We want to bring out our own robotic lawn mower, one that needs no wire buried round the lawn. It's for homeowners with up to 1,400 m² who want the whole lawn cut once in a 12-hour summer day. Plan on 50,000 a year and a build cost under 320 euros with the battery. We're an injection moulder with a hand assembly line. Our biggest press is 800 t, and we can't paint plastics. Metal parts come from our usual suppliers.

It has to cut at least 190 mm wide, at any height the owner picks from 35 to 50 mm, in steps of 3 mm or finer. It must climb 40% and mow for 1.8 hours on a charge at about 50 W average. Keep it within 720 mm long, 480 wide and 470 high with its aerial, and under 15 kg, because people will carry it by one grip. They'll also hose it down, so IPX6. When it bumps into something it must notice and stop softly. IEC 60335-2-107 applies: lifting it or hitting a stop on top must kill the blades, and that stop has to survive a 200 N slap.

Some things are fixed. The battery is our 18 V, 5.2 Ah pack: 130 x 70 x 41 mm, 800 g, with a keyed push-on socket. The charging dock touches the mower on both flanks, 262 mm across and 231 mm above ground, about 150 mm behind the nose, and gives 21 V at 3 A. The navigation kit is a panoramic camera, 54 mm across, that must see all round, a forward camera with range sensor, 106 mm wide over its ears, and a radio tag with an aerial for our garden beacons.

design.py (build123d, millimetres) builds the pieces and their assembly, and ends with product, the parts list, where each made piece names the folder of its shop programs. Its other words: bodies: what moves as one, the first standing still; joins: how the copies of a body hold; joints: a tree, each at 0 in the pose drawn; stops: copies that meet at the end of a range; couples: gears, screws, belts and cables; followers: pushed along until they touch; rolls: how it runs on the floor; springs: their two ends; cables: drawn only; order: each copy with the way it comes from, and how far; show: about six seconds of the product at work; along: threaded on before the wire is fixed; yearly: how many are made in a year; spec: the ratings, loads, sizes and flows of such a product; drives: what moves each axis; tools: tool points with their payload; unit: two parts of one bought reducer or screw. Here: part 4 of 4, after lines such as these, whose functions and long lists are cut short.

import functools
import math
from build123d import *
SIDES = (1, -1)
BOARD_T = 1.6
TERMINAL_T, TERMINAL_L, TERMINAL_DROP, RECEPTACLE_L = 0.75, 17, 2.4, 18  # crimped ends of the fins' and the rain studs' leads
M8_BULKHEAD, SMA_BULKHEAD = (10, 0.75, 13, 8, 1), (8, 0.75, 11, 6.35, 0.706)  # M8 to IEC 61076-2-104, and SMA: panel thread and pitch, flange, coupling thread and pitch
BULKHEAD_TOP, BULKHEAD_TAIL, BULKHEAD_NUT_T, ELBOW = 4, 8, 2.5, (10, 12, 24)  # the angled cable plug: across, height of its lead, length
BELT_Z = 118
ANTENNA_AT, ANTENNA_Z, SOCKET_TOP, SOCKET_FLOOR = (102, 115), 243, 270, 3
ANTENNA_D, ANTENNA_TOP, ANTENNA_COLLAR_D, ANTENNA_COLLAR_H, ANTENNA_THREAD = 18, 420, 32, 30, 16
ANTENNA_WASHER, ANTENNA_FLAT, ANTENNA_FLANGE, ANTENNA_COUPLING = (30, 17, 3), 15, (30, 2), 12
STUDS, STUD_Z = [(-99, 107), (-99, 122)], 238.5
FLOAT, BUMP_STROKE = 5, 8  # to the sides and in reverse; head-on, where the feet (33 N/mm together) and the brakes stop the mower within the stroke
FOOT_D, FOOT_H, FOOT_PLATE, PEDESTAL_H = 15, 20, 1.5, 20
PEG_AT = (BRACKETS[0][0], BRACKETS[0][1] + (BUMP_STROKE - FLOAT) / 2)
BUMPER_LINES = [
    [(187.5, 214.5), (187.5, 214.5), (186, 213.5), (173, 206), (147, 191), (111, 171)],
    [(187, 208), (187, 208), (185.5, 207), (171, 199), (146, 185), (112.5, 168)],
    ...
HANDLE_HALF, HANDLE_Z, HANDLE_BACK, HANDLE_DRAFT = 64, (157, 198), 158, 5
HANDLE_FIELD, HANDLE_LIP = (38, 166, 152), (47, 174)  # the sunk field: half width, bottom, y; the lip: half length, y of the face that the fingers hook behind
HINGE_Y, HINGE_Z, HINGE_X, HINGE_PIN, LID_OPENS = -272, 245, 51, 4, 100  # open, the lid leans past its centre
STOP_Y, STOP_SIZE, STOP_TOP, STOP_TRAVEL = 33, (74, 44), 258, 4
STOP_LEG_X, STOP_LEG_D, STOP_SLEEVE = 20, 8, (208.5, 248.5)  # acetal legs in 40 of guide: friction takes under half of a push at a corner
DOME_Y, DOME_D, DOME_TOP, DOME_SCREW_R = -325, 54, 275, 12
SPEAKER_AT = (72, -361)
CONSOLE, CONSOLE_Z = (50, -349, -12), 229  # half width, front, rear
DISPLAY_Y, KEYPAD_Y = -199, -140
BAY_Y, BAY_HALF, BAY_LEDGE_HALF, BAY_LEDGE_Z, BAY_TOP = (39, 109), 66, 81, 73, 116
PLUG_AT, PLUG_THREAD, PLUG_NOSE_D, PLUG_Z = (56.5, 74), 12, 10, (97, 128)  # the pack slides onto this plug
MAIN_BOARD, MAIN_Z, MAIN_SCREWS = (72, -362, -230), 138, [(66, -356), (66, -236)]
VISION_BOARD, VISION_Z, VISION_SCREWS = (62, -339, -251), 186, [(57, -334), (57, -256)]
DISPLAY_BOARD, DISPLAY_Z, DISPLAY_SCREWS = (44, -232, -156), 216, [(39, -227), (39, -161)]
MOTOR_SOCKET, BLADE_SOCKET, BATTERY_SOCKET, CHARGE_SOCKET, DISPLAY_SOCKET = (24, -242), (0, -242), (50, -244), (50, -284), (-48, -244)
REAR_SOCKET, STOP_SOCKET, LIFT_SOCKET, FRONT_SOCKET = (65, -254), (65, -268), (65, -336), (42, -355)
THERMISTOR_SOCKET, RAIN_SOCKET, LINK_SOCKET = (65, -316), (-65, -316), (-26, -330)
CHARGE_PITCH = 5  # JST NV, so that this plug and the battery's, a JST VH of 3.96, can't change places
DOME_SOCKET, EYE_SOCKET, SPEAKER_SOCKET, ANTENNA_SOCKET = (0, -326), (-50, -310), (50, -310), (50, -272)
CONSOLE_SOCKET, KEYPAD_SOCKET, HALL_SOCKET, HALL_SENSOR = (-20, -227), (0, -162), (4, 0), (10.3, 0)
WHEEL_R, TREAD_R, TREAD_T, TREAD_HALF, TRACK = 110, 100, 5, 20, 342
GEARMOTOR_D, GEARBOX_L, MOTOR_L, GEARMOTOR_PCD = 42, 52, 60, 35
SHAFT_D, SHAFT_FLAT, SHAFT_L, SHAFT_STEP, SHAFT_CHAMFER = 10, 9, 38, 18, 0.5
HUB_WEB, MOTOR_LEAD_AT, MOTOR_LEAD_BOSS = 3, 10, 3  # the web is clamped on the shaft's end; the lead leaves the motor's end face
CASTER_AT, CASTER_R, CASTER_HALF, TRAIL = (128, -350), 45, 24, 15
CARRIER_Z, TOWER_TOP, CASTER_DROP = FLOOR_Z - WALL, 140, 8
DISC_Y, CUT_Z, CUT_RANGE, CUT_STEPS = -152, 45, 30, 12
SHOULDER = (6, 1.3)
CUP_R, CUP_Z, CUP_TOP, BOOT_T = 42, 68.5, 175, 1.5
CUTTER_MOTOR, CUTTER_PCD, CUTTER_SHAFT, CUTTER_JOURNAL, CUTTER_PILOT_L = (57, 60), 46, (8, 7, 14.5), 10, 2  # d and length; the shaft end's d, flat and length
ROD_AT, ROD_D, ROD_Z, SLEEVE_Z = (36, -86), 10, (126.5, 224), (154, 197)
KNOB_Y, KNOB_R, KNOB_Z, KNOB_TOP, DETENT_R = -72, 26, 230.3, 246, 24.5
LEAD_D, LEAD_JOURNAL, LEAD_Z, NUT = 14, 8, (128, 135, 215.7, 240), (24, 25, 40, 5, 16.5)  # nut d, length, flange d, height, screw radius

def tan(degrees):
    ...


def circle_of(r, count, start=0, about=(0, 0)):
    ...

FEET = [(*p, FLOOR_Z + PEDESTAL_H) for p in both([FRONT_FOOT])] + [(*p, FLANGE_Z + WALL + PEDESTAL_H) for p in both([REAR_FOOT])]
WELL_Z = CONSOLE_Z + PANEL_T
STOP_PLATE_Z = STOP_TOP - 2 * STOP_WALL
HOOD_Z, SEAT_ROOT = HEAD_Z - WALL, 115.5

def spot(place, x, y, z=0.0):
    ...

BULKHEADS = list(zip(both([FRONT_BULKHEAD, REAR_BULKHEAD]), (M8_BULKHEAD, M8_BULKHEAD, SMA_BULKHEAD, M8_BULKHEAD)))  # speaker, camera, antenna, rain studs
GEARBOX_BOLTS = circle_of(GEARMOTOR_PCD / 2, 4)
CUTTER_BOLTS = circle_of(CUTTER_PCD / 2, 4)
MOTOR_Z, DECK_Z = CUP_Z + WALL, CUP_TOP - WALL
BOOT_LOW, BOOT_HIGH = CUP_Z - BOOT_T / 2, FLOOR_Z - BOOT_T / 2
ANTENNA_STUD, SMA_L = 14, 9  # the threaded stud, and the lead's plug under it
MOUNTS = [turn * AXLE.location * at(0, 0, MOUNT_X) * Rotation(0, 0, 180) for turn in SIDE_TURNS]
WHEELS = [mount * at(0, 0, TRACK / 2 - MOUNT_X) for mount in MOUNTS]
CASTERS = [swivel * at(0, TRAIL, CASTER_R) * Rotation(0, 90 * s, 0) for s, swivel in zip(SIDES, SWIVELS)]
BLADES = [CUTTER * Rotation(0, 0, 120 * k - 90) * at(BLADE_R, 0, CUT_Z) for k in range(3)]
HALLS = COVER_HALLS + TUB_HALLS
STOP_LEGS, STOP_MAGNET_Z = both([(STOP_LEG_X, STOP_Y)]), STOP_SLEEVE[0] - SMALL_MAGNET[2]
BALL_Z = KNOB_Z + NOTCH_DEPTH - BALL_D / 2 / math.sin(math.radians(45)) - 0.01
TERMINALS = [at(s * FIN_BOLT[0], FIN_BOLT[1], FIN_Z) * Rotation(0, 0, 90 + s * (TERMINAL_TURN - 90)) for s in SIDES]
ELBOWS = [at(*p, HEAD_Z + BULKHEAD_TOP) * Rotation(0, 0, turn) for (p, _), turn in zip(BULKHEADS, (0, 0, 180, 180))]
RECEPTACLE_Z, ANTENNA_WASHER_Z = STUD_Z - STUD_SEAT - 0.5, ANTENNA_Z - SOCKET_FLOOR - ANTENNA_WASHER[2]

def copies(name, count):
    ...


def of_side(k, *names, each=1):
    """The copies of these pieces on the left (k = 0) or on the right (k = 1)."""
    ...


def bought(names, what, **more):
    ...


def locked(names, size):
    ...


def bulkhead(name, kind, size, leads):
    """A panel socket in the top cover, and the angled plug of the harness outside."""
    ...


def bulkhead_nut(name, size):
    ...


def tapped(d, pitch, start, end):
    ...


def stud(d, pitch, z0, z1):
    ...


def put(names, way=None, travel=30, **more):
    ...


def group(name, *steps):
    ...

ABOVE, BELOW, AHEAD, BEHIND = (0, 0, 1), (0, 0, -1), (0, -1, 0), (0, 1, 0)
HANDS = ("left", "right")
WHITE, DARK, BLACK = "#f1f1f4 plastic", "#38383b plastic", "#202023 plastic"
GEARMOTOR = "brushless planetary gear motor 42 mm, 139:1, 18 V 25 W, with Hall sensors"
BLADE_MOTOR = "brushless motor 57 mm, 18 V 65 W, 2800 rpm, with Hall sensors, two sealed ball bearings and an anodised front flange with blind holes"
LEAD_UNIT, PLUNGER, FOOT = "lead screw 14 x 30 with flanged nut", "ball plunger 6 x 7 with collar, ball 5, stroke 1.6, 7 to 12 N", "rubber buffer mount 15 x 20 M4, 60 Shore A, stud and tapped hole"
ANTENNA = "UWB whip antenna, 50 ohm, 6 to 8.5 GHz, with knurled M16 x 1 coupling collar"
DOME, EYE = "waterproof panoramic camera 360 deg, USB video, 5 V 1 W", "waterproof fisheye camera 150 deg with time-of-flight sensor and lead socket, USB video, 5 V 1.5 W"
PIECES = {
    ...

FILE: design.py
    **locked("Antenna nut", "ISO4035 M16x1.5"), **locked("Plug nut", "ISO4035 M12x1"), **bought("Antenna washer", "ISO7089 M16", finish="stainless steel"),
    **bought("Blade screw", "pan head shoulder screw M4, shoulder 6 x 1.3, class 10.9, with locking patch", material="steel", finish="zinc steel", threads=[stud(4, 0.7, -SHOULDER[1], -SHOULDER[1] - 7)]),
    **bought("Blade insert, Shell insert", "INSERT M4x6"), **bought("Swivel washer, Axle washer", "ISO7089 M10", finish="stainless steel"), **bought("Wheel washer", "ISO7089 M4", finish="stainless steel"),
    **bought("Hub washer, Axle end washer", "large washer ISO7093 M5, 15 x 1", material="stainless steel", finish="stainless steel"),
    **bought("Drop washer", "repair washer 4.3 x 15 x 1", material="stainless steel", finish="stainless steel"),
    **bought("Bonded seal", "bonded seal washer 4.5 x 7 x 1, stainless steel with NBR lip", material="stainless steel", finish="stainless steel"),
    **bought("Swivel pin, Axle pin", "slotted spring pin ISO 8752 3 x 16", material="stainless spring steel 301", finish="stainless steel"),
    **bought("Guide bush", "flanged plain bush 10 x 12 x 10, flange 18, plastic", material="acetal (POM)", finish="grey plastic"),
    **bought("Caster bush", "flanged axle bush 10.2 x 12 x 10, flange 18, plastic", material="acetal (POM)", finish="grey plastic"),
    **bought("Swivel bush", "flanged axle bush 10.2 x 12 x 20, flange 18, plastic", material="acetal (POM)", finish="grey plastic"),
    **bought("Wheel bearing outer ring, Wheel bearing inner ring", "BEARING 6900"),
    **bought("Shaft seal", "rotary shaft seal 10 x 22 x 7, type AS", material="rubber NBR", finish="black rubber", grams=6),
    **bought("Blade shaft seal", "V-ring seal VA 10, bore 9, 5.5 wide, for shafts of 9.5 to 11.5", material="rubber NBR", finish="black rubber"),
    **bought("Mount O-ring", "ORING 46x2"), **bought("Knob O-ring", "ORING 8x1.5"), **bought("Dome O-ring", "ORING 32x1.5"), **bought("Cup O-ring", "ORING 53x1.5"),
    **bulkhead("Speaker", "circular connector M8 A, 4 pins, 3 A", M8_BULKHEAD, "leads to the boards"), **bulkhead("Camera", "circular connector M8 A, 8 pins, shielded, 1.5 A", M8_BULKHEAD, "leads to the boards"),
    **bulkhead("Rain", "circular connector M8 A, 3 pins, 3 A", M8_BULKHEAD, "a lead to the main board"), **bulkhead("Antenna", "SMA coaxial connector, 50 ohm", SMA_BULKHEAD, "a coaxial lead to an MMCX plug"),
    **bulkhead_nut("Bulkhead nut", M8_BULKHEAD), **bulkhead_nut("Coax nut", SMA_BULKHEAD),
    **bought("Terminal screw", "ISO7380 M4x10", finish="stainless steel"), **bought("Terminal nut", "ISO10511 M4", finish="stainless steel"),
    **bought("Terminal washer", "conical spring washer DIN 6796 M4", material="stainless spring steel 301", finish="stainless steel"),
    **bought("Shaft washer", "large washer ISO7093 M4, 12 x 1", material="stainless steel", finish="stainless steel"),
    **bought("Grille mesh", "self-adhesive perforated film, 0.3 mm", material="PET", finish="#55565a plastic"),
    **bought("Battery plug", "push-on battery panel plug, keyed 10 mm nose, four poles, 12 A, sealed threaded bush with flat, wire leads", material="brass", finish="nickel", grams=18, threads=[stud(PLUG_THREAD, 1, BAY_TOP, PLUG_Z[1])]),
    **bought("Fin terminal", "insulated crimp ring terminal M4, tinned, for 0.5 to 1.5 mm2", material="copper", finish="red plastic", grams=0.7),
    **bought("Stud receptacle", "insulated crimp bullet receptacle 4 mm", material="brass", finish="red plastic", grams=0.8),
    **bought("Breather", "self-adhesive vent patch 12, ePTFE membrane on a PET ring", material="PET", finish="white plastic"),
    **bought("Thermal pad", "self-adhesive soft acrylic thermal pad 1.5 mm, 3 W/mK", material="acrylic", finish="grey plastic"),
    **bought("Battery pad", "self-adhesive foam pad 3 mm", material="foam", finish="black foam"),
    **bought("Stop magnet", "ring magnet 12 x 4 x 3, neodymium N42, epoxy-coated", material="steel", finish="black paint"),
    **bought("Bump magnet, Lift magnet", "ring magnet 20 x 5 x 5, neodymium N42, epoxy-coated", material="steel", finish="black paint"),
    **bought("Battery", "lithium-ion battery pack 5S2P 18 V 5.2 Ah, with protection board, thermistor and keyed socket", material="ABS", finish="#2a5fa8 plastic", grams=800),
    **bought("Wheel gearbox", GEARMOTOR, material="steel", finish="steel", grams=340, threads=[tapped(4, 0.7, (*p, 0), (*p, -8)) for p in GEARBOX_BOLTS]),
    **bought("Wheel motor", GEARMOTOR, material="steel", finish="blackened steel", grams=285),
    **bought("Wheel shaft", GEARMOTOR, material="steel", finish="steel", grams=25, threads=[tapped(5, 0.8, (0, 0, SHAFT_L), (0, 0, SHAFT_L - 12))]),
    **bought("Blade motor", BLADE_MOTOR, material="aluminium", finish="blackened steel", grams=630, threads=[tapped(4, 0.7, (*p, 0), (*p, 7)) for p in CUTTER_BOLTS]),
    **bought("Blade motor shaft", BLADE_MOTOR, material="steel", finish="steel", grams=32, threads=[tapped(4, 0.7, (0, 0, -CUTTER_SHAFT[2]), (0, 0, 11 - CUTTER_SHAFT[2]))]),
    **bought("Lead screw", LEAD_UNIT, material="stainless steel", finish="stainless steel", threads=[tapped(4, 0.7, (0, 0, LEAD_Z[3]), (0, 0, LEAD_Z[3] - 10))]),
    **bought("Lead nut", LEAD_UNIT, material="acetal (POM)", finish="white plastic"),
    **bought("Plunger, Plunger ball", PLUNGER, material="stainless steel", finish="stainless steel"),
    **bought("Swing foot base", FOOT, material="steel", finish="zinc steel", threads=[tapped(4, 0.7, (0, 0, 0), (0, 0, 6))]),
    **bought("Swing foot rubber", FOOT, material="rubber EPDM", finish="black rubber"),
    **bought("Swing foot top", FOOT, material="steel", finish="zinc steel", threads=[stud(4, 0.7, FOOT_H, FOOT_H + 6)]),
    **bought("Antenna socket", "coaxial panel socket for a screw-on whip, 50 ohm, M16 stud with flat, IP67", material="brass", finish="nickel", grams=40,
             threads=[stud(ANTENNA_THREAD, 1.5, 0, -ANTENNA_STUD), stud(ANTENNA_THREAD, 1, ANTENNA_FLANGE[1], ANTENNA_COUPLING)]),
    **bought("Antenna collar", ANTENNA, material="aluminium", finish="aluminium", grams=45, threads=[tapped(ANTENNA_THREAD, 1, (0, 0, ANTENNA_FLANGE[1]), (0, 0, ANTENNA_COUPLING + 1))]),
    **bought("Antenna whip", ANTENNA, material="TPU", finish=WHITE, grams=40),
    **bought("Dome camera", DOME, material="PC", finish=BLACK, grams=70, threads=[tapped(3, 0.5, (*p, CONSOLE_Z), (*p, CONSOLE_Z + 7)) for p in circle_of(DOME_SCREW_R, 3, 90)]),
    **bought("Dome glass", DOME, material="glass", finish="clear", grams=8), **bought("Dome cap", DOME, material="PC", finish=BLACK, grams=1),
    **bought("Front camera", EYE, material="PC", finish=BLACK, grams=85), **bought("Front lenses", EYE, material="glass", finish="#77787c plastic", grams=3),
    **bought("Speaker", "boxed waterproof speaker 8 ohm 2 W, with lead socket", material="ABS", finish=BLACK, grams=14),
    **bought("Keypad", "self-adhesive membrane keypad, power key and four keys", material="PET", finish=BLACK, grams=4),
    **bought("Display", "LCD module 128 x 64, 3.3 V, backlit", material="glass", finish="#28323a plastic", grams=18),
}

BODIES = {
    "frame": ["Tub-1"],
    "shell": ["Shell-1", "Liner-1", *copies("Liner screw", 6), "Skirt-1", "Rear bumper-1", "Bumper beam-1", *copies("Beam screw", 2), "Antenna socket-1", "Antenna collar-1", "Antenna whip-1", "Antenna washer-1", "Antenna nut-1", *copies("Skirt screw", 8), *copies("Rain stud", 2), *copies("Stud receptacle", 2),
              *(c for name in ("Bumper screw", "Swing foot top", "Shell insert", "Bump magnet", "Bump magnet screw") for c in copies(name, 4))],
    "cutter": ["Motor cup-1", "Lead nut-1", "Blade motor-1", "Cup O-ring-1", "Guard-1", *copies("Guide bush", 4), *copies("Lead nut screw", 3), *copies("Blade motor screw", 4), *copies("Guard screw", 4)],
    "disc": ["Disc-1", "Disc hub-1", "Shaft washer-1", "Shaft screw-1", "Blade motor shaft-1", "Blade shaft seal-1", *copies("Disc screw", 3), *copies("Blade insert", 3), *copies("Blade screw", 3)],
    **{f"blade {k}": [f"Blade-{k}"] for k in (1, 2, 3)},
    "knob": ["Height knob-1", "Lead screw-1", "Knob screw-1"],
    "detent": ["Plunger ball-1"],
    "lid": ["Lid-1", "Lid pane-1"],
    "stop button": ["Stop button-1", "Stop carrier-1", "Button screw-1", *copies("Stop magnet", 2), *copies("Stop magnet screw", 2)],
}
JOINTS = [
    {"name": "bump", "type": "slide", "on": "frame", "moves": "shell", "at": [0, PEG_AT[1], BELT_Z], "axis": [0, 1, 0], "range": [-FLOAT, BUMP_STROKE]},  # on its rubber feet the shell floats to each side too, and has no guide
    {"name": "height knob", "type": "hinge", "on": "frame", "moves": "knob", "at": [0, KNOB_Y, KNOB_Z], "axis": [0, 0, -1], "range": [-180, 180], "holds_by": ["Plunger ball-1", "Height knob-1"]},
    {"name": "detent", "type": "slide", "on": "frame", "moves": "detent", "at": [0, KNOB_Y + DETENT_R, BALL_Z], "axis": [0, 0, 1], "range": [-1.3, 0]},
    {"name": "cutting height", "type": "slide", "on": "frame", "moves": "cutter", "at": [*ROD_AT, CUP_TOP], "axis": [0, 0, 1], "range": [-CUT_RANGE / 2, CUT_RANGE / 2]},
    {"name": "disc", "type": "hinge", "on": "cutter", "moves": "disc", "at": [0, DISC_Y, MOTOR_Z], "axis": [0, 0, 1]},
    *({"name": f"blade {k + 1}", "type": "hinge", "on": "disc", "moves": f"blade {k + 1}", "at": list(p.position), "axis": [0, 0, 1]} for k, p in enumerate(BLADES)),
    {"name": "lid", "type": "hinge", "on": "frame", "moves": "lid", "at": [0, HINGE_Y, HINGE_Z], "axis": [1, 0, 0], "range": [0, LID_OPENS], "holds_by": "hand"},
    {"name": "stop", "type": "slide", "on": "frame", "moves": "stop button", "at": [STOP_LEG_X, STOP_Y, STOP_SLEEVE[1]], "axis": [0, 0, -1], "range": [0, STOP_TRAVEL]},
]
JOINS = [
    ["Camera panel-1", "Trim-1", "snap"],
    ["Front pane-1", "Head-1", "glue"], ["Speaker-1", "Head-1", "glue"], ["Lid pane-1", "Lid-1", "glue"], ["Battery pad-1", "Battery-1", "glue"], ["Display-1", "Display board-1", "solder"], ["Thermal pad-1", "Heat sink-1", "glue"],
    *([name, "Top cover-1", "glue"] for name in ("Display pane-1", "Keypad-1", "Breather-1", "Plunger-1")),
    *([name, "Shell-1", "press"] for name in copies("Shell insert", 4)), *([name, "Disc-1", "press"] for name in copies("Blade insert", 3)),  # the knurled inserts are melted in
    *([name, "Shell-1", "press"] for name in copies("Rain stud", 2)), *([f"Stud receptacle-{n}", f"Rain stud-{n}", "press"] for n in (1, 2)),
    *([name, "Motor cup-1", "press"] for name in copies("Guide bush", 4)), ["Blade shaft seal-1", "Blade motor shaft-1", "press"],
    *([name, "Head-1", "glue"] for name in copies("Grille mesh", 2)),
]
STOPS = [
    {"joint": "cutting height", "at": -CUT_RANGE / 2, "between": ["Guide bush-2", "Tub-1"]}, {"joint": "cutting height", "at": CUT_RANGE / 2, "between": ["Guide bush-1", "Top cover-1"]},
    *({"joint": "bump", "at": end, "between": ["Skirt-1", "Left caster carrier-1"]} for end in (-FLOAT, BUMP_STROKE)),
    {"joint": "lid", "at": 0, "between": ["Lid-1", "Trim-1"]}, {"joint": "lid", "at": LID_OPENS, "between": ["Lid-1", "Trim-1"]},
    {"joint": "stop", "at": 0, "between": ["Stop magnet-1", "Trim-1"]}, {"joint": "stop", "at": STOP_TRAVEL, "between": ["Stop button-1", "Trim-1"]},
]
DRIVES = [{"joint": "disc", "by": ["Blade motor-1", "Blade motor shaft-1"], "rated": 0.2, "peak": 0.27, "speed": 2800 * 6}]
CASTER_STEPS, MOTOR_STEPS, ROLLER_STEPS, WHEEL_STEPS = [], [], [], []

for k, (hand, s) in enumerate(zip(HANDS, SIDES)):
    n, out, back = k + 1, (s, 0, 0), (-s, 0, 0)
    stem, carrier, swivel_bush = f"{hand.title()} caster stem-1", f"{hand.title()} caster carrier-1", f"Swivel bush-{n}"
    BODIES[f"{hand} wheel"] = of_side(k, "Wheel", "Tread", "Hub cap", "Wheel hub", "Hub washer", "Hub screw", "Wheel shaft", "Wheel bearing inner ring") + of_side(k, "Wheel screw", "Wheel washer", each=3)
    BODIES[f"{hand} stem"] = [stem] + of_side(k, "Swivel washer", "Swivel pin", "Drop washer", "Lift magnet", "Stem screw", "Axle washer", "Axle pin", "Axle end washer", "Axle screw")
    BODIES[f"{hand} caster"] = of_side(k, "Outer caster shell", "Inner caster shell") + of_side(k, "Caster screw", each=3) + of_side(k, "Caster bush", each=2)
    JOINTS += [
        {"name": f"{hand} wheel", "type": "hinge", "on": "frame", "moves": f"{hand} wheel", "at": list(WHEELS[k].position), "axis": [1, 0, 0]},
        {"name": f"{hand} swivel", "type": "turn-slide", "on": "frame", "moves": f"{hand} stem", "at": [s * CASTER_AT[0], CASTER_AT[1], CARRIER_Z], "axis": [0, 0, 1], "range": {"slide": [-CASTER_DROP, 0], "turn": [-180, 180]}, "lifted": True},
        {"name": f"{hand} caster", "type": "hinge", "on": f"{hand} stem", "moves": f"{hand} caster", "at": list(CASTERS[k].position), "axis": [1, 0, 0]},
    ]
    outer_bush, inner_bush = of_side(k, "Caster bush", each=2)
    JOINS += [
        [f"Tread-{n}", f"Wheel-{n}", "overmould"], [f"Hub cap-{n}", f"Wheel-{n}", "snap"], [f"Wheel bearing inner ring-{n}", f"Wheel shaft-{n}", "press"],
        *([name, f"Motor mount-{n}", "press"] for name in of_side(k, "Wheel bearing outer ring", "Shaft seal")),
        *([name, stem, "press"] for name in of_side(k, "Swivel pin", "Axle pin")),
        [swivel_bush, carrier, "press"], [outer_bush, f"Outer caster shell-{n}", "press"], [inner_bush, f"Inner caster shell-{n}", "press"],
    ]
    STOPS += [{"joint": f"{hand} swivel.slide", "at": 0, "between": [f"Swivel washer-{n}", swivel_bush]}, {"joint": f"{hand} swivel.slide", "at": -CASTER_DROP, "between": [f"Drop washer-{n}", carrier]}]
    DRIVES += [{"joint": f"{hand} wheel", "by": of_side(k, "Wheel gearbox", "Wheel shaft"), "rated": 4.5, "peak": 5.9, "speed": 38 * 6}]
    CASTER_STEPS += [
        group(f"{hand} stem", put(stem), put(of_side(k, "Swivel pin", "Axle pin"), BEHIND), put(f"Swivel washer-{n}", ABOVE, 40)),
        group(f"{hand} carrier", put(carrier), put(swivel_bush, BELOW), put(f"@{hand} stem", BELOW, 50),
              put(f"Drop washer-{n}", ABOVE), put(f"Lift magnet-{n}", ABOVE), put(f"Stem screw-{n}", ABOVE)),
        put(f"@{hand} carrier", BELOW, 60), put(of_side(k, "Carrier screw", each=3), BELOW),
    ]
    MOTOR_STEPS += [
        group(f"{hand} drive", put(f"Motor mount-{n}"), put(of_side(k, "Wheel bearing outer ring", "Wheel bearing inner ring"), out),
              put(of_side(k, "Wheel gearbox", "Wheel motor", "Wheel shaft"), back, 45), put(f"Shaft seal-{n}", out), put(of_side(k, "Bonded seal", each=4), out), put(of_side(k, "Gearbox screw", each=4), out), put(f"Mount O-ring-{n}", back, 125)),
        put(f"@{hand} drive", out, 125), put(of_side(k, "Mount screw", each=4), out),
    ]
    ROLLER_STEPS += [
        group(f"{hand} roller", put(f"Inner caster shell-{n}"), put(f"Outer caster shell-{n}", out), put(of_side(k, "Caster screw", each=3), out, 40), put(outer_bush, out), put(inner_bush, back)),
        put(f"Axle washer-{n}", back, 35), put(f"@{hand} roller", back, 45), put(f"Axle end washer-{n}", back, 20), put(f"Axle screw-{n}", back, 25),
    ]
    WHEEL_STEPS += [
        put(f"Wheel hub-{n}", out, 60), put(f"Hub washer-{n}", out, 50), put(f"Hub screw-{n}", out, 60),
        group(f"{hand} tyre", put(f"Wheel-{n}"), put(f"Tread-{n}", in_place="poured")),  # the tread is injected round the wheel
        put(f"@{hand} tyre", out, 80), put(of_side(k, "Wheel washer", each=3), out, 60), put(of_side(k, "Wheel screw", each=3), out, 60), put(f"Hub cap-{n}", out, 60),
    ]

ORDER = [
    put("Tub-1"), put("Battery plug-1", BELOW, 80), put("Plug nut-1", ABOVE, 60), group("sink", put("Heat sink-1"), put("Sink gasket-1", ABOVE)), put("@sink", BELOW), put(copies("Sink screw", 8), BELOW),
    *CASTER_STEPS, *MOTOR_STEPS,
    put(["Hall board-3", "Hall board-4"], ABOVE), put(["Hall board screw-7", "Hall board screw-8"], ABOVE),
    put("Thermal pad-1", ABOVE), put("Main board-1", ABOVE), put(copies("Main board screw", 4), ABOVE), put(copies("Guide rod", 2), ABOVE, 40),
    group("cutter", put("Motor cup-1"), put(["Guide bush-1", "Guide bush-3"], ABOVE), put(["Guide bush-2", "Guide bush-4"], BELOW),
          put("Cup O-ring-1", ABOVE, 130), put(["Blade motor-1", "Blade motor shaft-1"], ABOVE, 130), put(copies("Blade motor screw", 4), BELOW),
          put(["Lead screw-1", "Lead nut-1"], ABOVE, 60), put(copies("Lead nut screw", 3), ABOVE)),
    put("@cutter", ABOVE, 120), put("Boot-1", BELOW, 75), put("Boot ring-1", BELOW, 75), put(copies("Boot screw", 6), BELOW),
    put("Blade shaft seal-1", BELOW), put("Disc hub-1", BELOW), put("Shaft washer-1", BELOW), put("Shaft screw-1", BELOW), put("Rim seal-1", ABOVE),
    group("cover", put("Top cover-1"), put([f"{name} bulkhead-1" for name in ("Speaker", "Camera", "Antenna", "Rain")], BELOW, 60), put([*copies("Bulkhead nut", 3), "Coax nut-1"], ABOVE),
          put(["Display pane-1", "Keypad-1", "Breather-1"], ABOVE), put(["Plunger-1", "Plunger ball-1"], ABOVE),
          put("Dome O-ring-1", ABOVE), put(["Dome camera-1", "Dome glass-1", "Dome cap-1"], ABOVE), put(copies("Dome screw", 3), BELOW, 80),
          group("display", put("Display board-1"), put("Display-1", ABOVE)), put("@display", BELOW, 70), put(copies("Display board screw", 4), BELOW, 70),
          put("Vision board-1", BELOW, 40), put(copies("Vision board screw", 4), BELOW, 40), put(copies("Bump board", 4) + copies("Hall board", 2), BELOW, 70), put(copies("Hall board screw", 6), BELOW, 70)),
    put("@cover", ABOVE, 100), put(copies("Cover screw", 14), ABOVE), put("Knob O-ring-1", ABOVE),
    group("shell", put("Shell-1"), put(copies("Shell insert", 4), BELOW), put(copies("Rain stud", 2), ABOVE), put("Liner-1", BELOW, 130), put(copies("Liner screw", 6), BELOW),
          put("Antenna socket-1", ABOVE, 60), put("Antenna washer-1", BELOW), put("Antenna nut-1", BELOW), put(copies("Stud receptacle", 2), BELOW), put(copies("Bump magnet", 4), BELOW), put(copies("Bump magnet screw", 4), BELOW),
          *(put([f"Swing foot {part}-{n}" for part in ("base", "rubber", "top")], BELOW, 60) for n in (1, 2, 3, 4)),
          put("Rear bumper-1", BELOW, 100), put(copies("Bumper screw", 4), BELOW), put("Bumper beam-1", AHEAD, 60), put(copies("Beam screw", 2), BELOW)),
    put("@shell", ABOVE, 220), put(copies("Foot screw", 4), BELOW), put("Skirt-1", BELOW, 90), put(copies("Skirt screw", 8), BELOW),
    put(["Antenna plug-1", "Rain plug-1"], path=[[0, 0, 7], [0, -65, 0], [0, 0, 70]]),
    put("Module gasket-1", BELOW), put("Module hatch-1", BELOW), put(copies("Module screw", 2), BELOW),
    group("battery", put("Battery-1"), put("Battery pad-1", ABOVE)), put("@battery", BELOW, 70), put("Battery strap-1", BELOW), put(copies("Strap screw", 2), BELOW),
    group("hatch", put("Battery hatch-1"), put("Hatch gasket-1", ABOVE)), put("@hatch", BELOW), put(copies("Hatch screw", 6), BELOW),
    put("Guard-1", BELOW, 40), put(copies("Guard screw", 4), BELOW),
    group("disc", put("Disc-1"), put(copies("Blade insert", 3), BELOW), put(copies("Blade", 3), BELOW), put(copies("Blade screw", 3), BELOW)), put("@disc", BELOW), put(copies("Disc screw", 3), BELOW),
    *ROLLER_STEPS, *WHEEL_STEPS,
    group("head", put("Head-1"), put("Front pane-1", AHEAD), put(copies("Grille mesh", 2), ABOVE, 60), put("Speaker-1", ABOVE, 60), put(["Front camera-1", "Front lenses-1"], ABOVE, 60), put(copies("Camera screw", 2), ABOVE, 60)),
    put("@head", ABOVE, 90), put(copies("Head screw", 6), ABOVE, 70),
    *(step for k, hand in enumerate(HANDS) for step in (
        group(f"{hand} fin", put(of_side(k, "Charging fin")), put(of_side(k, "Terminal screw"), ABOVE), *(put(of_side(k, name), BELOW) for name in ("Fin terminal", "Terminal washer", "Terminal nut"))),
        put(f"@{hand} fin", ABOVE, 40))),
    put(["Speaker plug-1", "Camera plug-1"], ABOVE, 60), put(["Left fin cover-1", "Right fin cover-1"], ABOVE), put(copies("Fin screw", 4), ABOVE),
    group("button", put("Stop button-1"), put("Stop carrier-1", BELOW), put("Button screw-1", BELOW)),
    group("trim", put("Trim-1"), put(copies("Stop spring", 2), ABOVE), put("@button", ABOVE, 50), put(copies("Stop magnet", 2), BELOW), put(copies("Stop magnet screw", 2), BELOW)),
    put("@trim", ABOVE, 65), put(copies("Trim screw", 6), ABOVE, 40), put("Height knob-1", ABOVE), put("Knob screw-1", ABOVE),
    group("lid", put("Lid-1"), put("Lid pane-1", BELOW)), put("@lid", ABOVE, 50), put("Camera panel-1", ABOVE, 55),
    put(["Antenna collar-1", "Antenna whip-1"], ABOVE, 50),
]


def lead(d, colour, *corners, leaves="frame", joined=None):
    """A cable round these corners. It starts on the body `leaves`, and is tied to the frame from the corner `joined` on."""
    points = [Vector(*p) for p in corners]
    ways = [(b - a).normalized() for a, b in zip(points, points[1:])]
    through = [(0, points[0], ways[0])]
    for k, (u, v) in enumerate(zip(ways, ways[1:]), 1):
        leg = 3.2 * d * tan(u.get_angle(v) / 2) + 0.5
        through += [(k - 0.5, points[k] - u * leg, u), (k, points[k] + v * leg, v)]
    through.append((len(points), points[-1], ways[-1]))
    loose = (lambda k: joined - 1 <= k < joined) if joined else (lambda k: False)
    return {"d": d, "finish": f"{colour} rubber", "through": [[leaves if joined and k < joined else "frame", [round(c, 2) for c in p], [round(c, 3) for c in way]] for k, p, way in through if not loose(k)]}


def down_to(socket, z, side=1, shift=0):
    """The last two corners of a cable that comes down into a socket of the main board."""
    return [(side * socket[0] + shift, socket[1], height) for height in (z, MAIN_Z + BOARD_T)]


def up_to(socket, z):
    """The same for the vision board, whose sockets point down."""
    return [(*socket, height) for height in (z, VISION_Z - BOARD_T)]


def from_hall(k, reach):
    return [spot(HALLS[k], *HALL_SOCKET, BOARD_T + z) for z in (0, reach)]


def hall_lead(*corners):
    """Three wires side by side: supply, ground and signal."""
    last = len(corners) - 1
    return [lead(0.9, colour, *((x + 0.7 * k, y + 0.7 * k, z + 0.7 * k * (0 < n < last)) for n, (x, y, z) in enumerate(corners))) for k, colour in ((-1, "red"), (0, "black"), (1, "yellow"))]


def beside(place, dx, dy, *heights):
    """Corners above one another, a little off a place."""
    return [(place[0] + dx, place[1] + dy, z) for z in heights]


def from_elbow(k, dx, reach):
    """The first two corners of a lead that leaves an angled plug."""
    return [spot(ELBOWS[k], dx, -ELBOW[2] - more, ELBOW[1]) for more in (0, reach)]


# Supply rails
#   PACK  18 V (21 V full) from the battery, 10 A fuse, 11 A for a second at most: it feeds only the main switch.
#   VBAT  behind the main switch, two MOSFETs that the power key turns on and the microcontroller holds on: the three motor drivers and the 5 V converter.
#         Switched off, the bridges are dead and the pack gives only leakage current.
#   CHG   21 V 3 A from the two fins, through a fuse, a MOSFET, a diode and a shunt into VBAT, which wakes the mower. The microcontroller senses the dock, and opens the MOSFET
#         when the current has tapered or the pack's thermistor is outside 0 to 45 C; the pack's own board protects and balances its cells.
#   +5V   3 A, step-down converter on the main board: vision board, with its processor, both cameras, UWB transceiver and speaker amplifier.
#   +3V3  0.5 A, regulator on the main board: microcontroller, inertial sensor, current amplifiers, stop latch, all Hall sensors, display board.
# Loads and inputs
#   Wheel motors (2.5 A peak) and blade motor (5.5 A peak): a bridge of six MOSFETs each on the main board, which also brakes them. A shunt and an amplifier
#     on each bridge feed a comparator of the microcontroller, which cuts each pulse at that peak. One eight-core cable each, for three phases of 1 mm2 and the Hall sensors.
#   Stop button (two Hall boards) and casters (two): closed circuits, low only while the magnet is near (5 mT; on at 3.4, off at 2.6), pulled up on the main board.
#     The button after 1.6 mm, both casters after 5.5 mm, a lost magnet or an open lead clears a latch, which opens the high sides of all three bridges until the mower is restarted.
#   Shell (four bump boards): linear sensors on inputs of the microcontroller, which learns their rest values and takes off what the slope gives (0.25 mm).
#     1 mm of shift is a bump; a field that falls at both rear sensors is a lift by the grip; a reading out of range is a fault. Each stops the drives.
#   Rain studs and battery thermistor: inputs of the microcontroller, a cable each. Display and keypad: the display board, on one cable.
#   Cameras (USB) and speaker: the vision board, whose processor module has its own Wi-Fi and Bluetooth antenna. Whip: a coaxial lead to the UWB transceiver there.
# Leads from head and shell plug into four bulkheads from outside, once the cover is shut: left fin (two pins) and speaker, right fin (three pins) and camera, whip, rain studs.
# The leads between cover and main board have 150 mm of slack, to be plugged in with the cover lifted; they are drawn without it
(SPEAKER_WAY, CAMERA_WAY, ANTENNA_WAY, RAIN_WAY), TAIL_Z = (p for p, _ in BULKHEADS), HOOD_Z - BULKHEAD_TAIL
CABLES = [
    *(lead(2.8, colour, *beside(PLUG_AT, 1.5 * s, -1.5, PLUG_Z[1], 148), (62 + 1.5 * s, 20, 148), (62 + 1.5 * s, -192, 148), (BATTERY_SOCKET[0] + 2 * s, -215, 165), *down_to(BATTERY_SOCKET, 165, shift=2 * s))
      for s, colour in zip(SIDES, ("black", "red"))),
    lead(3, "black", *beside(PLUG_AT, 0, 2.5, PLUG_Z[1], 154), (94, 20, 154), (94, -280, 154), *down_to(THERMISTOR_SOCKET, 154)),
    lead(6, "black", (0, DISC_Y - 20, MOTOR_Z + CUTTER_MOTOR[1]), (0, DISC_Y - 20, 196), *down_to(BLADE_SOCKET, 196), leaves="cutter", joined=2),
    lead(3, "black", *beside(ANTENNA_AT, 0, 0, ANTENNA_Z - ANTENNA_STUD - SMA_L, 205), (104, 139, 207), *from_elbow(2, 0, 20)[::-1], leaves="shell", joined=3),
    lead(3, "black", *beside(ANTENNA_WAY, 0, 0, TAIL_Z, 174), (98, 60, 174), (98, -225, 174), (80, -262, 166), *up_to(ANTENNA_SOCKET, 166)),
    *(lead(1.5, "black", (*p, RECEPTACLE_Z - RECEPTACLE_L), (*p, 203), (-92 - 2 * s, 133 + 2 * s, 206), *from_elbow(3, -s, 14 + 2 * s)[::-1], leaves="shell", joined=3) for p, s in zip(STUDS, SIDES)),
    *(lead(1.5, "black", *beside(RAIN_WAY, 0, s, TAIL_Z, 154 + s), (-94, 20, 154 + s), (-94, -280, 154 + s), *down_to((RAIN_SOCKET[0], RAIN_SOCKET[1] + 0.7 * s), 154 + s)) for s in SIDES),
    lead(4, "black", (*LINK_SOCKET, VISION_Z - BOARD_T), (*LINK_SOCKET, MAIN_Z + BOARD_T)),
    lead(3, "black", (0, DOME_Y, CONSOLE_Z), (0, DOME_Y, 210), (12, -343, 200), (12, -343, 168), *up_to(DOME_SOCKET, 168)),
    lead(3, "black", *from_elbow(1, 1.5, 20), (-66, -357, 218), (-43, -357, 222)),
    lead(3, "black", *beside(CAMERA_WAY, 0, -1.5, TAIL_Z, 168), *up_to(EYE_SOCKET, 168)),
    lead(3, "black", *from_elbow(0, -1.5, 20), (SPEAKER_AT[0] - 6, SPEAKER_AT[1] + 5, 215)),
    lead(3, "black", *beside(SPEAKER_WAY, 0, -1.5, TAIL_Z, 168), *up_to(SPEAKER_SOCKET, 168)),
    lead(3, "black", (CONSOLE_SOCKET[0], CONSOLE_SOCKET[1], DISPLAY_Z + BOARD_T + 2), (CONSOLE_SOCKET[0], DISPLAY_SOCKET[1], DISPLAY_Z + BOARD_T + 2), (CONSOLE_SOCKET[0], DISPLAY_SOCKET[1], 190), *down_to(DISPLAY_SOCKET, 170)),
    lead(0.3, "grey", (0, KEYPAD_Y, CONSOLE_Z), (0, KEYPAD_Y, DISPLAY_Z + BOARD_T + 0.8), (*KEYPAD_SOCKET, DISPLAY_Z + BOARD_T + 0.8)),
]
for k, s in enumerate(SIDES):
    CABLES += [
        lead(6, "black", spot(MOUNTS[k], MOTOR_LEAD_AT, 0, -GEARBOX_L - MOTOR_L - MOTOR_LEAD_BOSS), *beside((-s * 8, -s * MOTOR_LEAD_AT), 0, 0, WHEEL_R, 162),
             (s * 72, -45, 162), (s * 72, -185, 162), (s * 52, -212, 175), *down_to(MOTOR_SOCKET, 175, s)),
        lead(2.5, "red" if s > 0 else "black", *(spot(TERMINALS[k], TERMINAL_L + more, 0, -TERMINAL_DROP) for more in (0, 20)), *from_elbow(k, 1.5 * s, 18)[::-1]),
        lead(2.5, "red" if s > 0 else "black", *beside(BULKHEADS[k][0], 0, 1.5, TAIL_Z, 158), *down_to(CHARGE_SOCKET, 158, shift=s * CHARGE_PITCH / 2)),
        *hall_lead(*from_hall(k, 8), *down_to(FRONT_SOCKET, 147.4, s)),
        *hall_lead(*from_hall(2 + k, 15), (s * 88, 60, 172), (s * 88, -215, 172), *down_to(REAR_SOCKET, 160, s)),
        *hall_lead(*from_hall(4 + k, 36), (s * 81, -15, 177), (s * 81, -235, 177), *down_to(STOP_SOCKET, 164, s)),
        *hall_lead(*from_hall(6 + k, 11), *down_to(LIFT_SOCKET, 168, s)),
    ]

product = {
    "name": "Wire-free robotic lawn mower",
    "yearly": 50000,
    "pieces": PIECES, "bodies": BODIES, "joins": JOINS, "joints": JOINTS, "stops": STOPS, "drives": DRIVES,
    "couples": [{"follows": "cutting height", "drive": "height knob", "ratio": CUT_RANGE / 360, "between": ["Lead nut-1", "Lead screw-1"], "unit": True}],
    "followers": [{"joint": "detent", "between": ["Plunger ball-1", "Height knob-1"], "toward": 1}],
    "springs": [{"copy": f"Stop spring-{k + 1}", "from": ["frame", [*p, WELL_Z]], "to": ["stop button", [*p, STOP_PLATE_Z]]} for k, p in enumerate(STOP_LEGS)]
    + [{"copy": f"Swing foot rubber-{k + 1}", "from": ["frame", [x, y, z + FOOT_PLATE]], "to": ["shell", [x, y, z + FOOT_H - FOOT_PLATE]]} for k, (x, y, z) in enumerate(FEET)]  # they bend sideways
    + [{"copy": "Boot-1", "from": ["frame", [0, DISC_Y, BOOT_HIGH]], "to": ["cutter", [0, DISC_Y, BOOT_LOW]]}],  # a bellows that folds with next to no force
    "rolls": {"along": [0, -1, 0], "wheels": [[f"{hand} {wheel}", f"{tyre}-{k + 1}"] for wheel, tyre in (("wheel", "Tread"), ("caster", "Outer caster shell")) for k, hand in enumerate(HANDS)]},
    "tools": [{"on": "Disc-1", "at": [0, DISC_Y, CUT_Z], "payload_kg": 0}],
    "cables": CABLES,
    "order": ORDER,
    "show": [
        {"move": {"lid": LID_OPENS}, "seconds": 0.8}, {"move": {"height knob": -150}, "seconds": 0.8}, {"move": {"lid": 0}, "seconds": 0.6},
        {"move": {"roll": 600, "disc": 2160}, "seconds": 2.5, "steady": True}, {"move": {"bump": BUMP_STROKE, "disc": 2340}, "seconds": 0.2},
        {"move": {"roll": 350, "bump": 0, "disc": 3240, "left swivel.turn": 180, "right swivel.turn": 180}, "seconds": 1.2}, {"move": {"stop": STOP_TRAVEL}, "seconds": 0.3},
    ],
    "spec": {"size": [650, 432, 420], "grams": 13400, "volts": 18, "watts": 50, "ip": 6, "run_hours": 1.8,
             "work": [{"drive": "height knob", "by": "hand", "out": "cutting height", "travel": CUT_RANGE, "newtons": 20}],
             "loads": [{"on": "Rear bumper-1", "newtons": 135, "way": [0, 1, 0], "at": [0, HANDLE_LIP[1], HANDLE_Z[1] + 1.5]},
                       {"on": "Rear bumper-1", "newtons": 107, "way": [0, -1, 0], "at": [0, *BUMPER_LINES[4][0]]}, {"on": "Stop button-1", "newtons": 200, "way": [0, 0, -1], "at": [0, STOP_Y, STOP_TOP]}]},
}
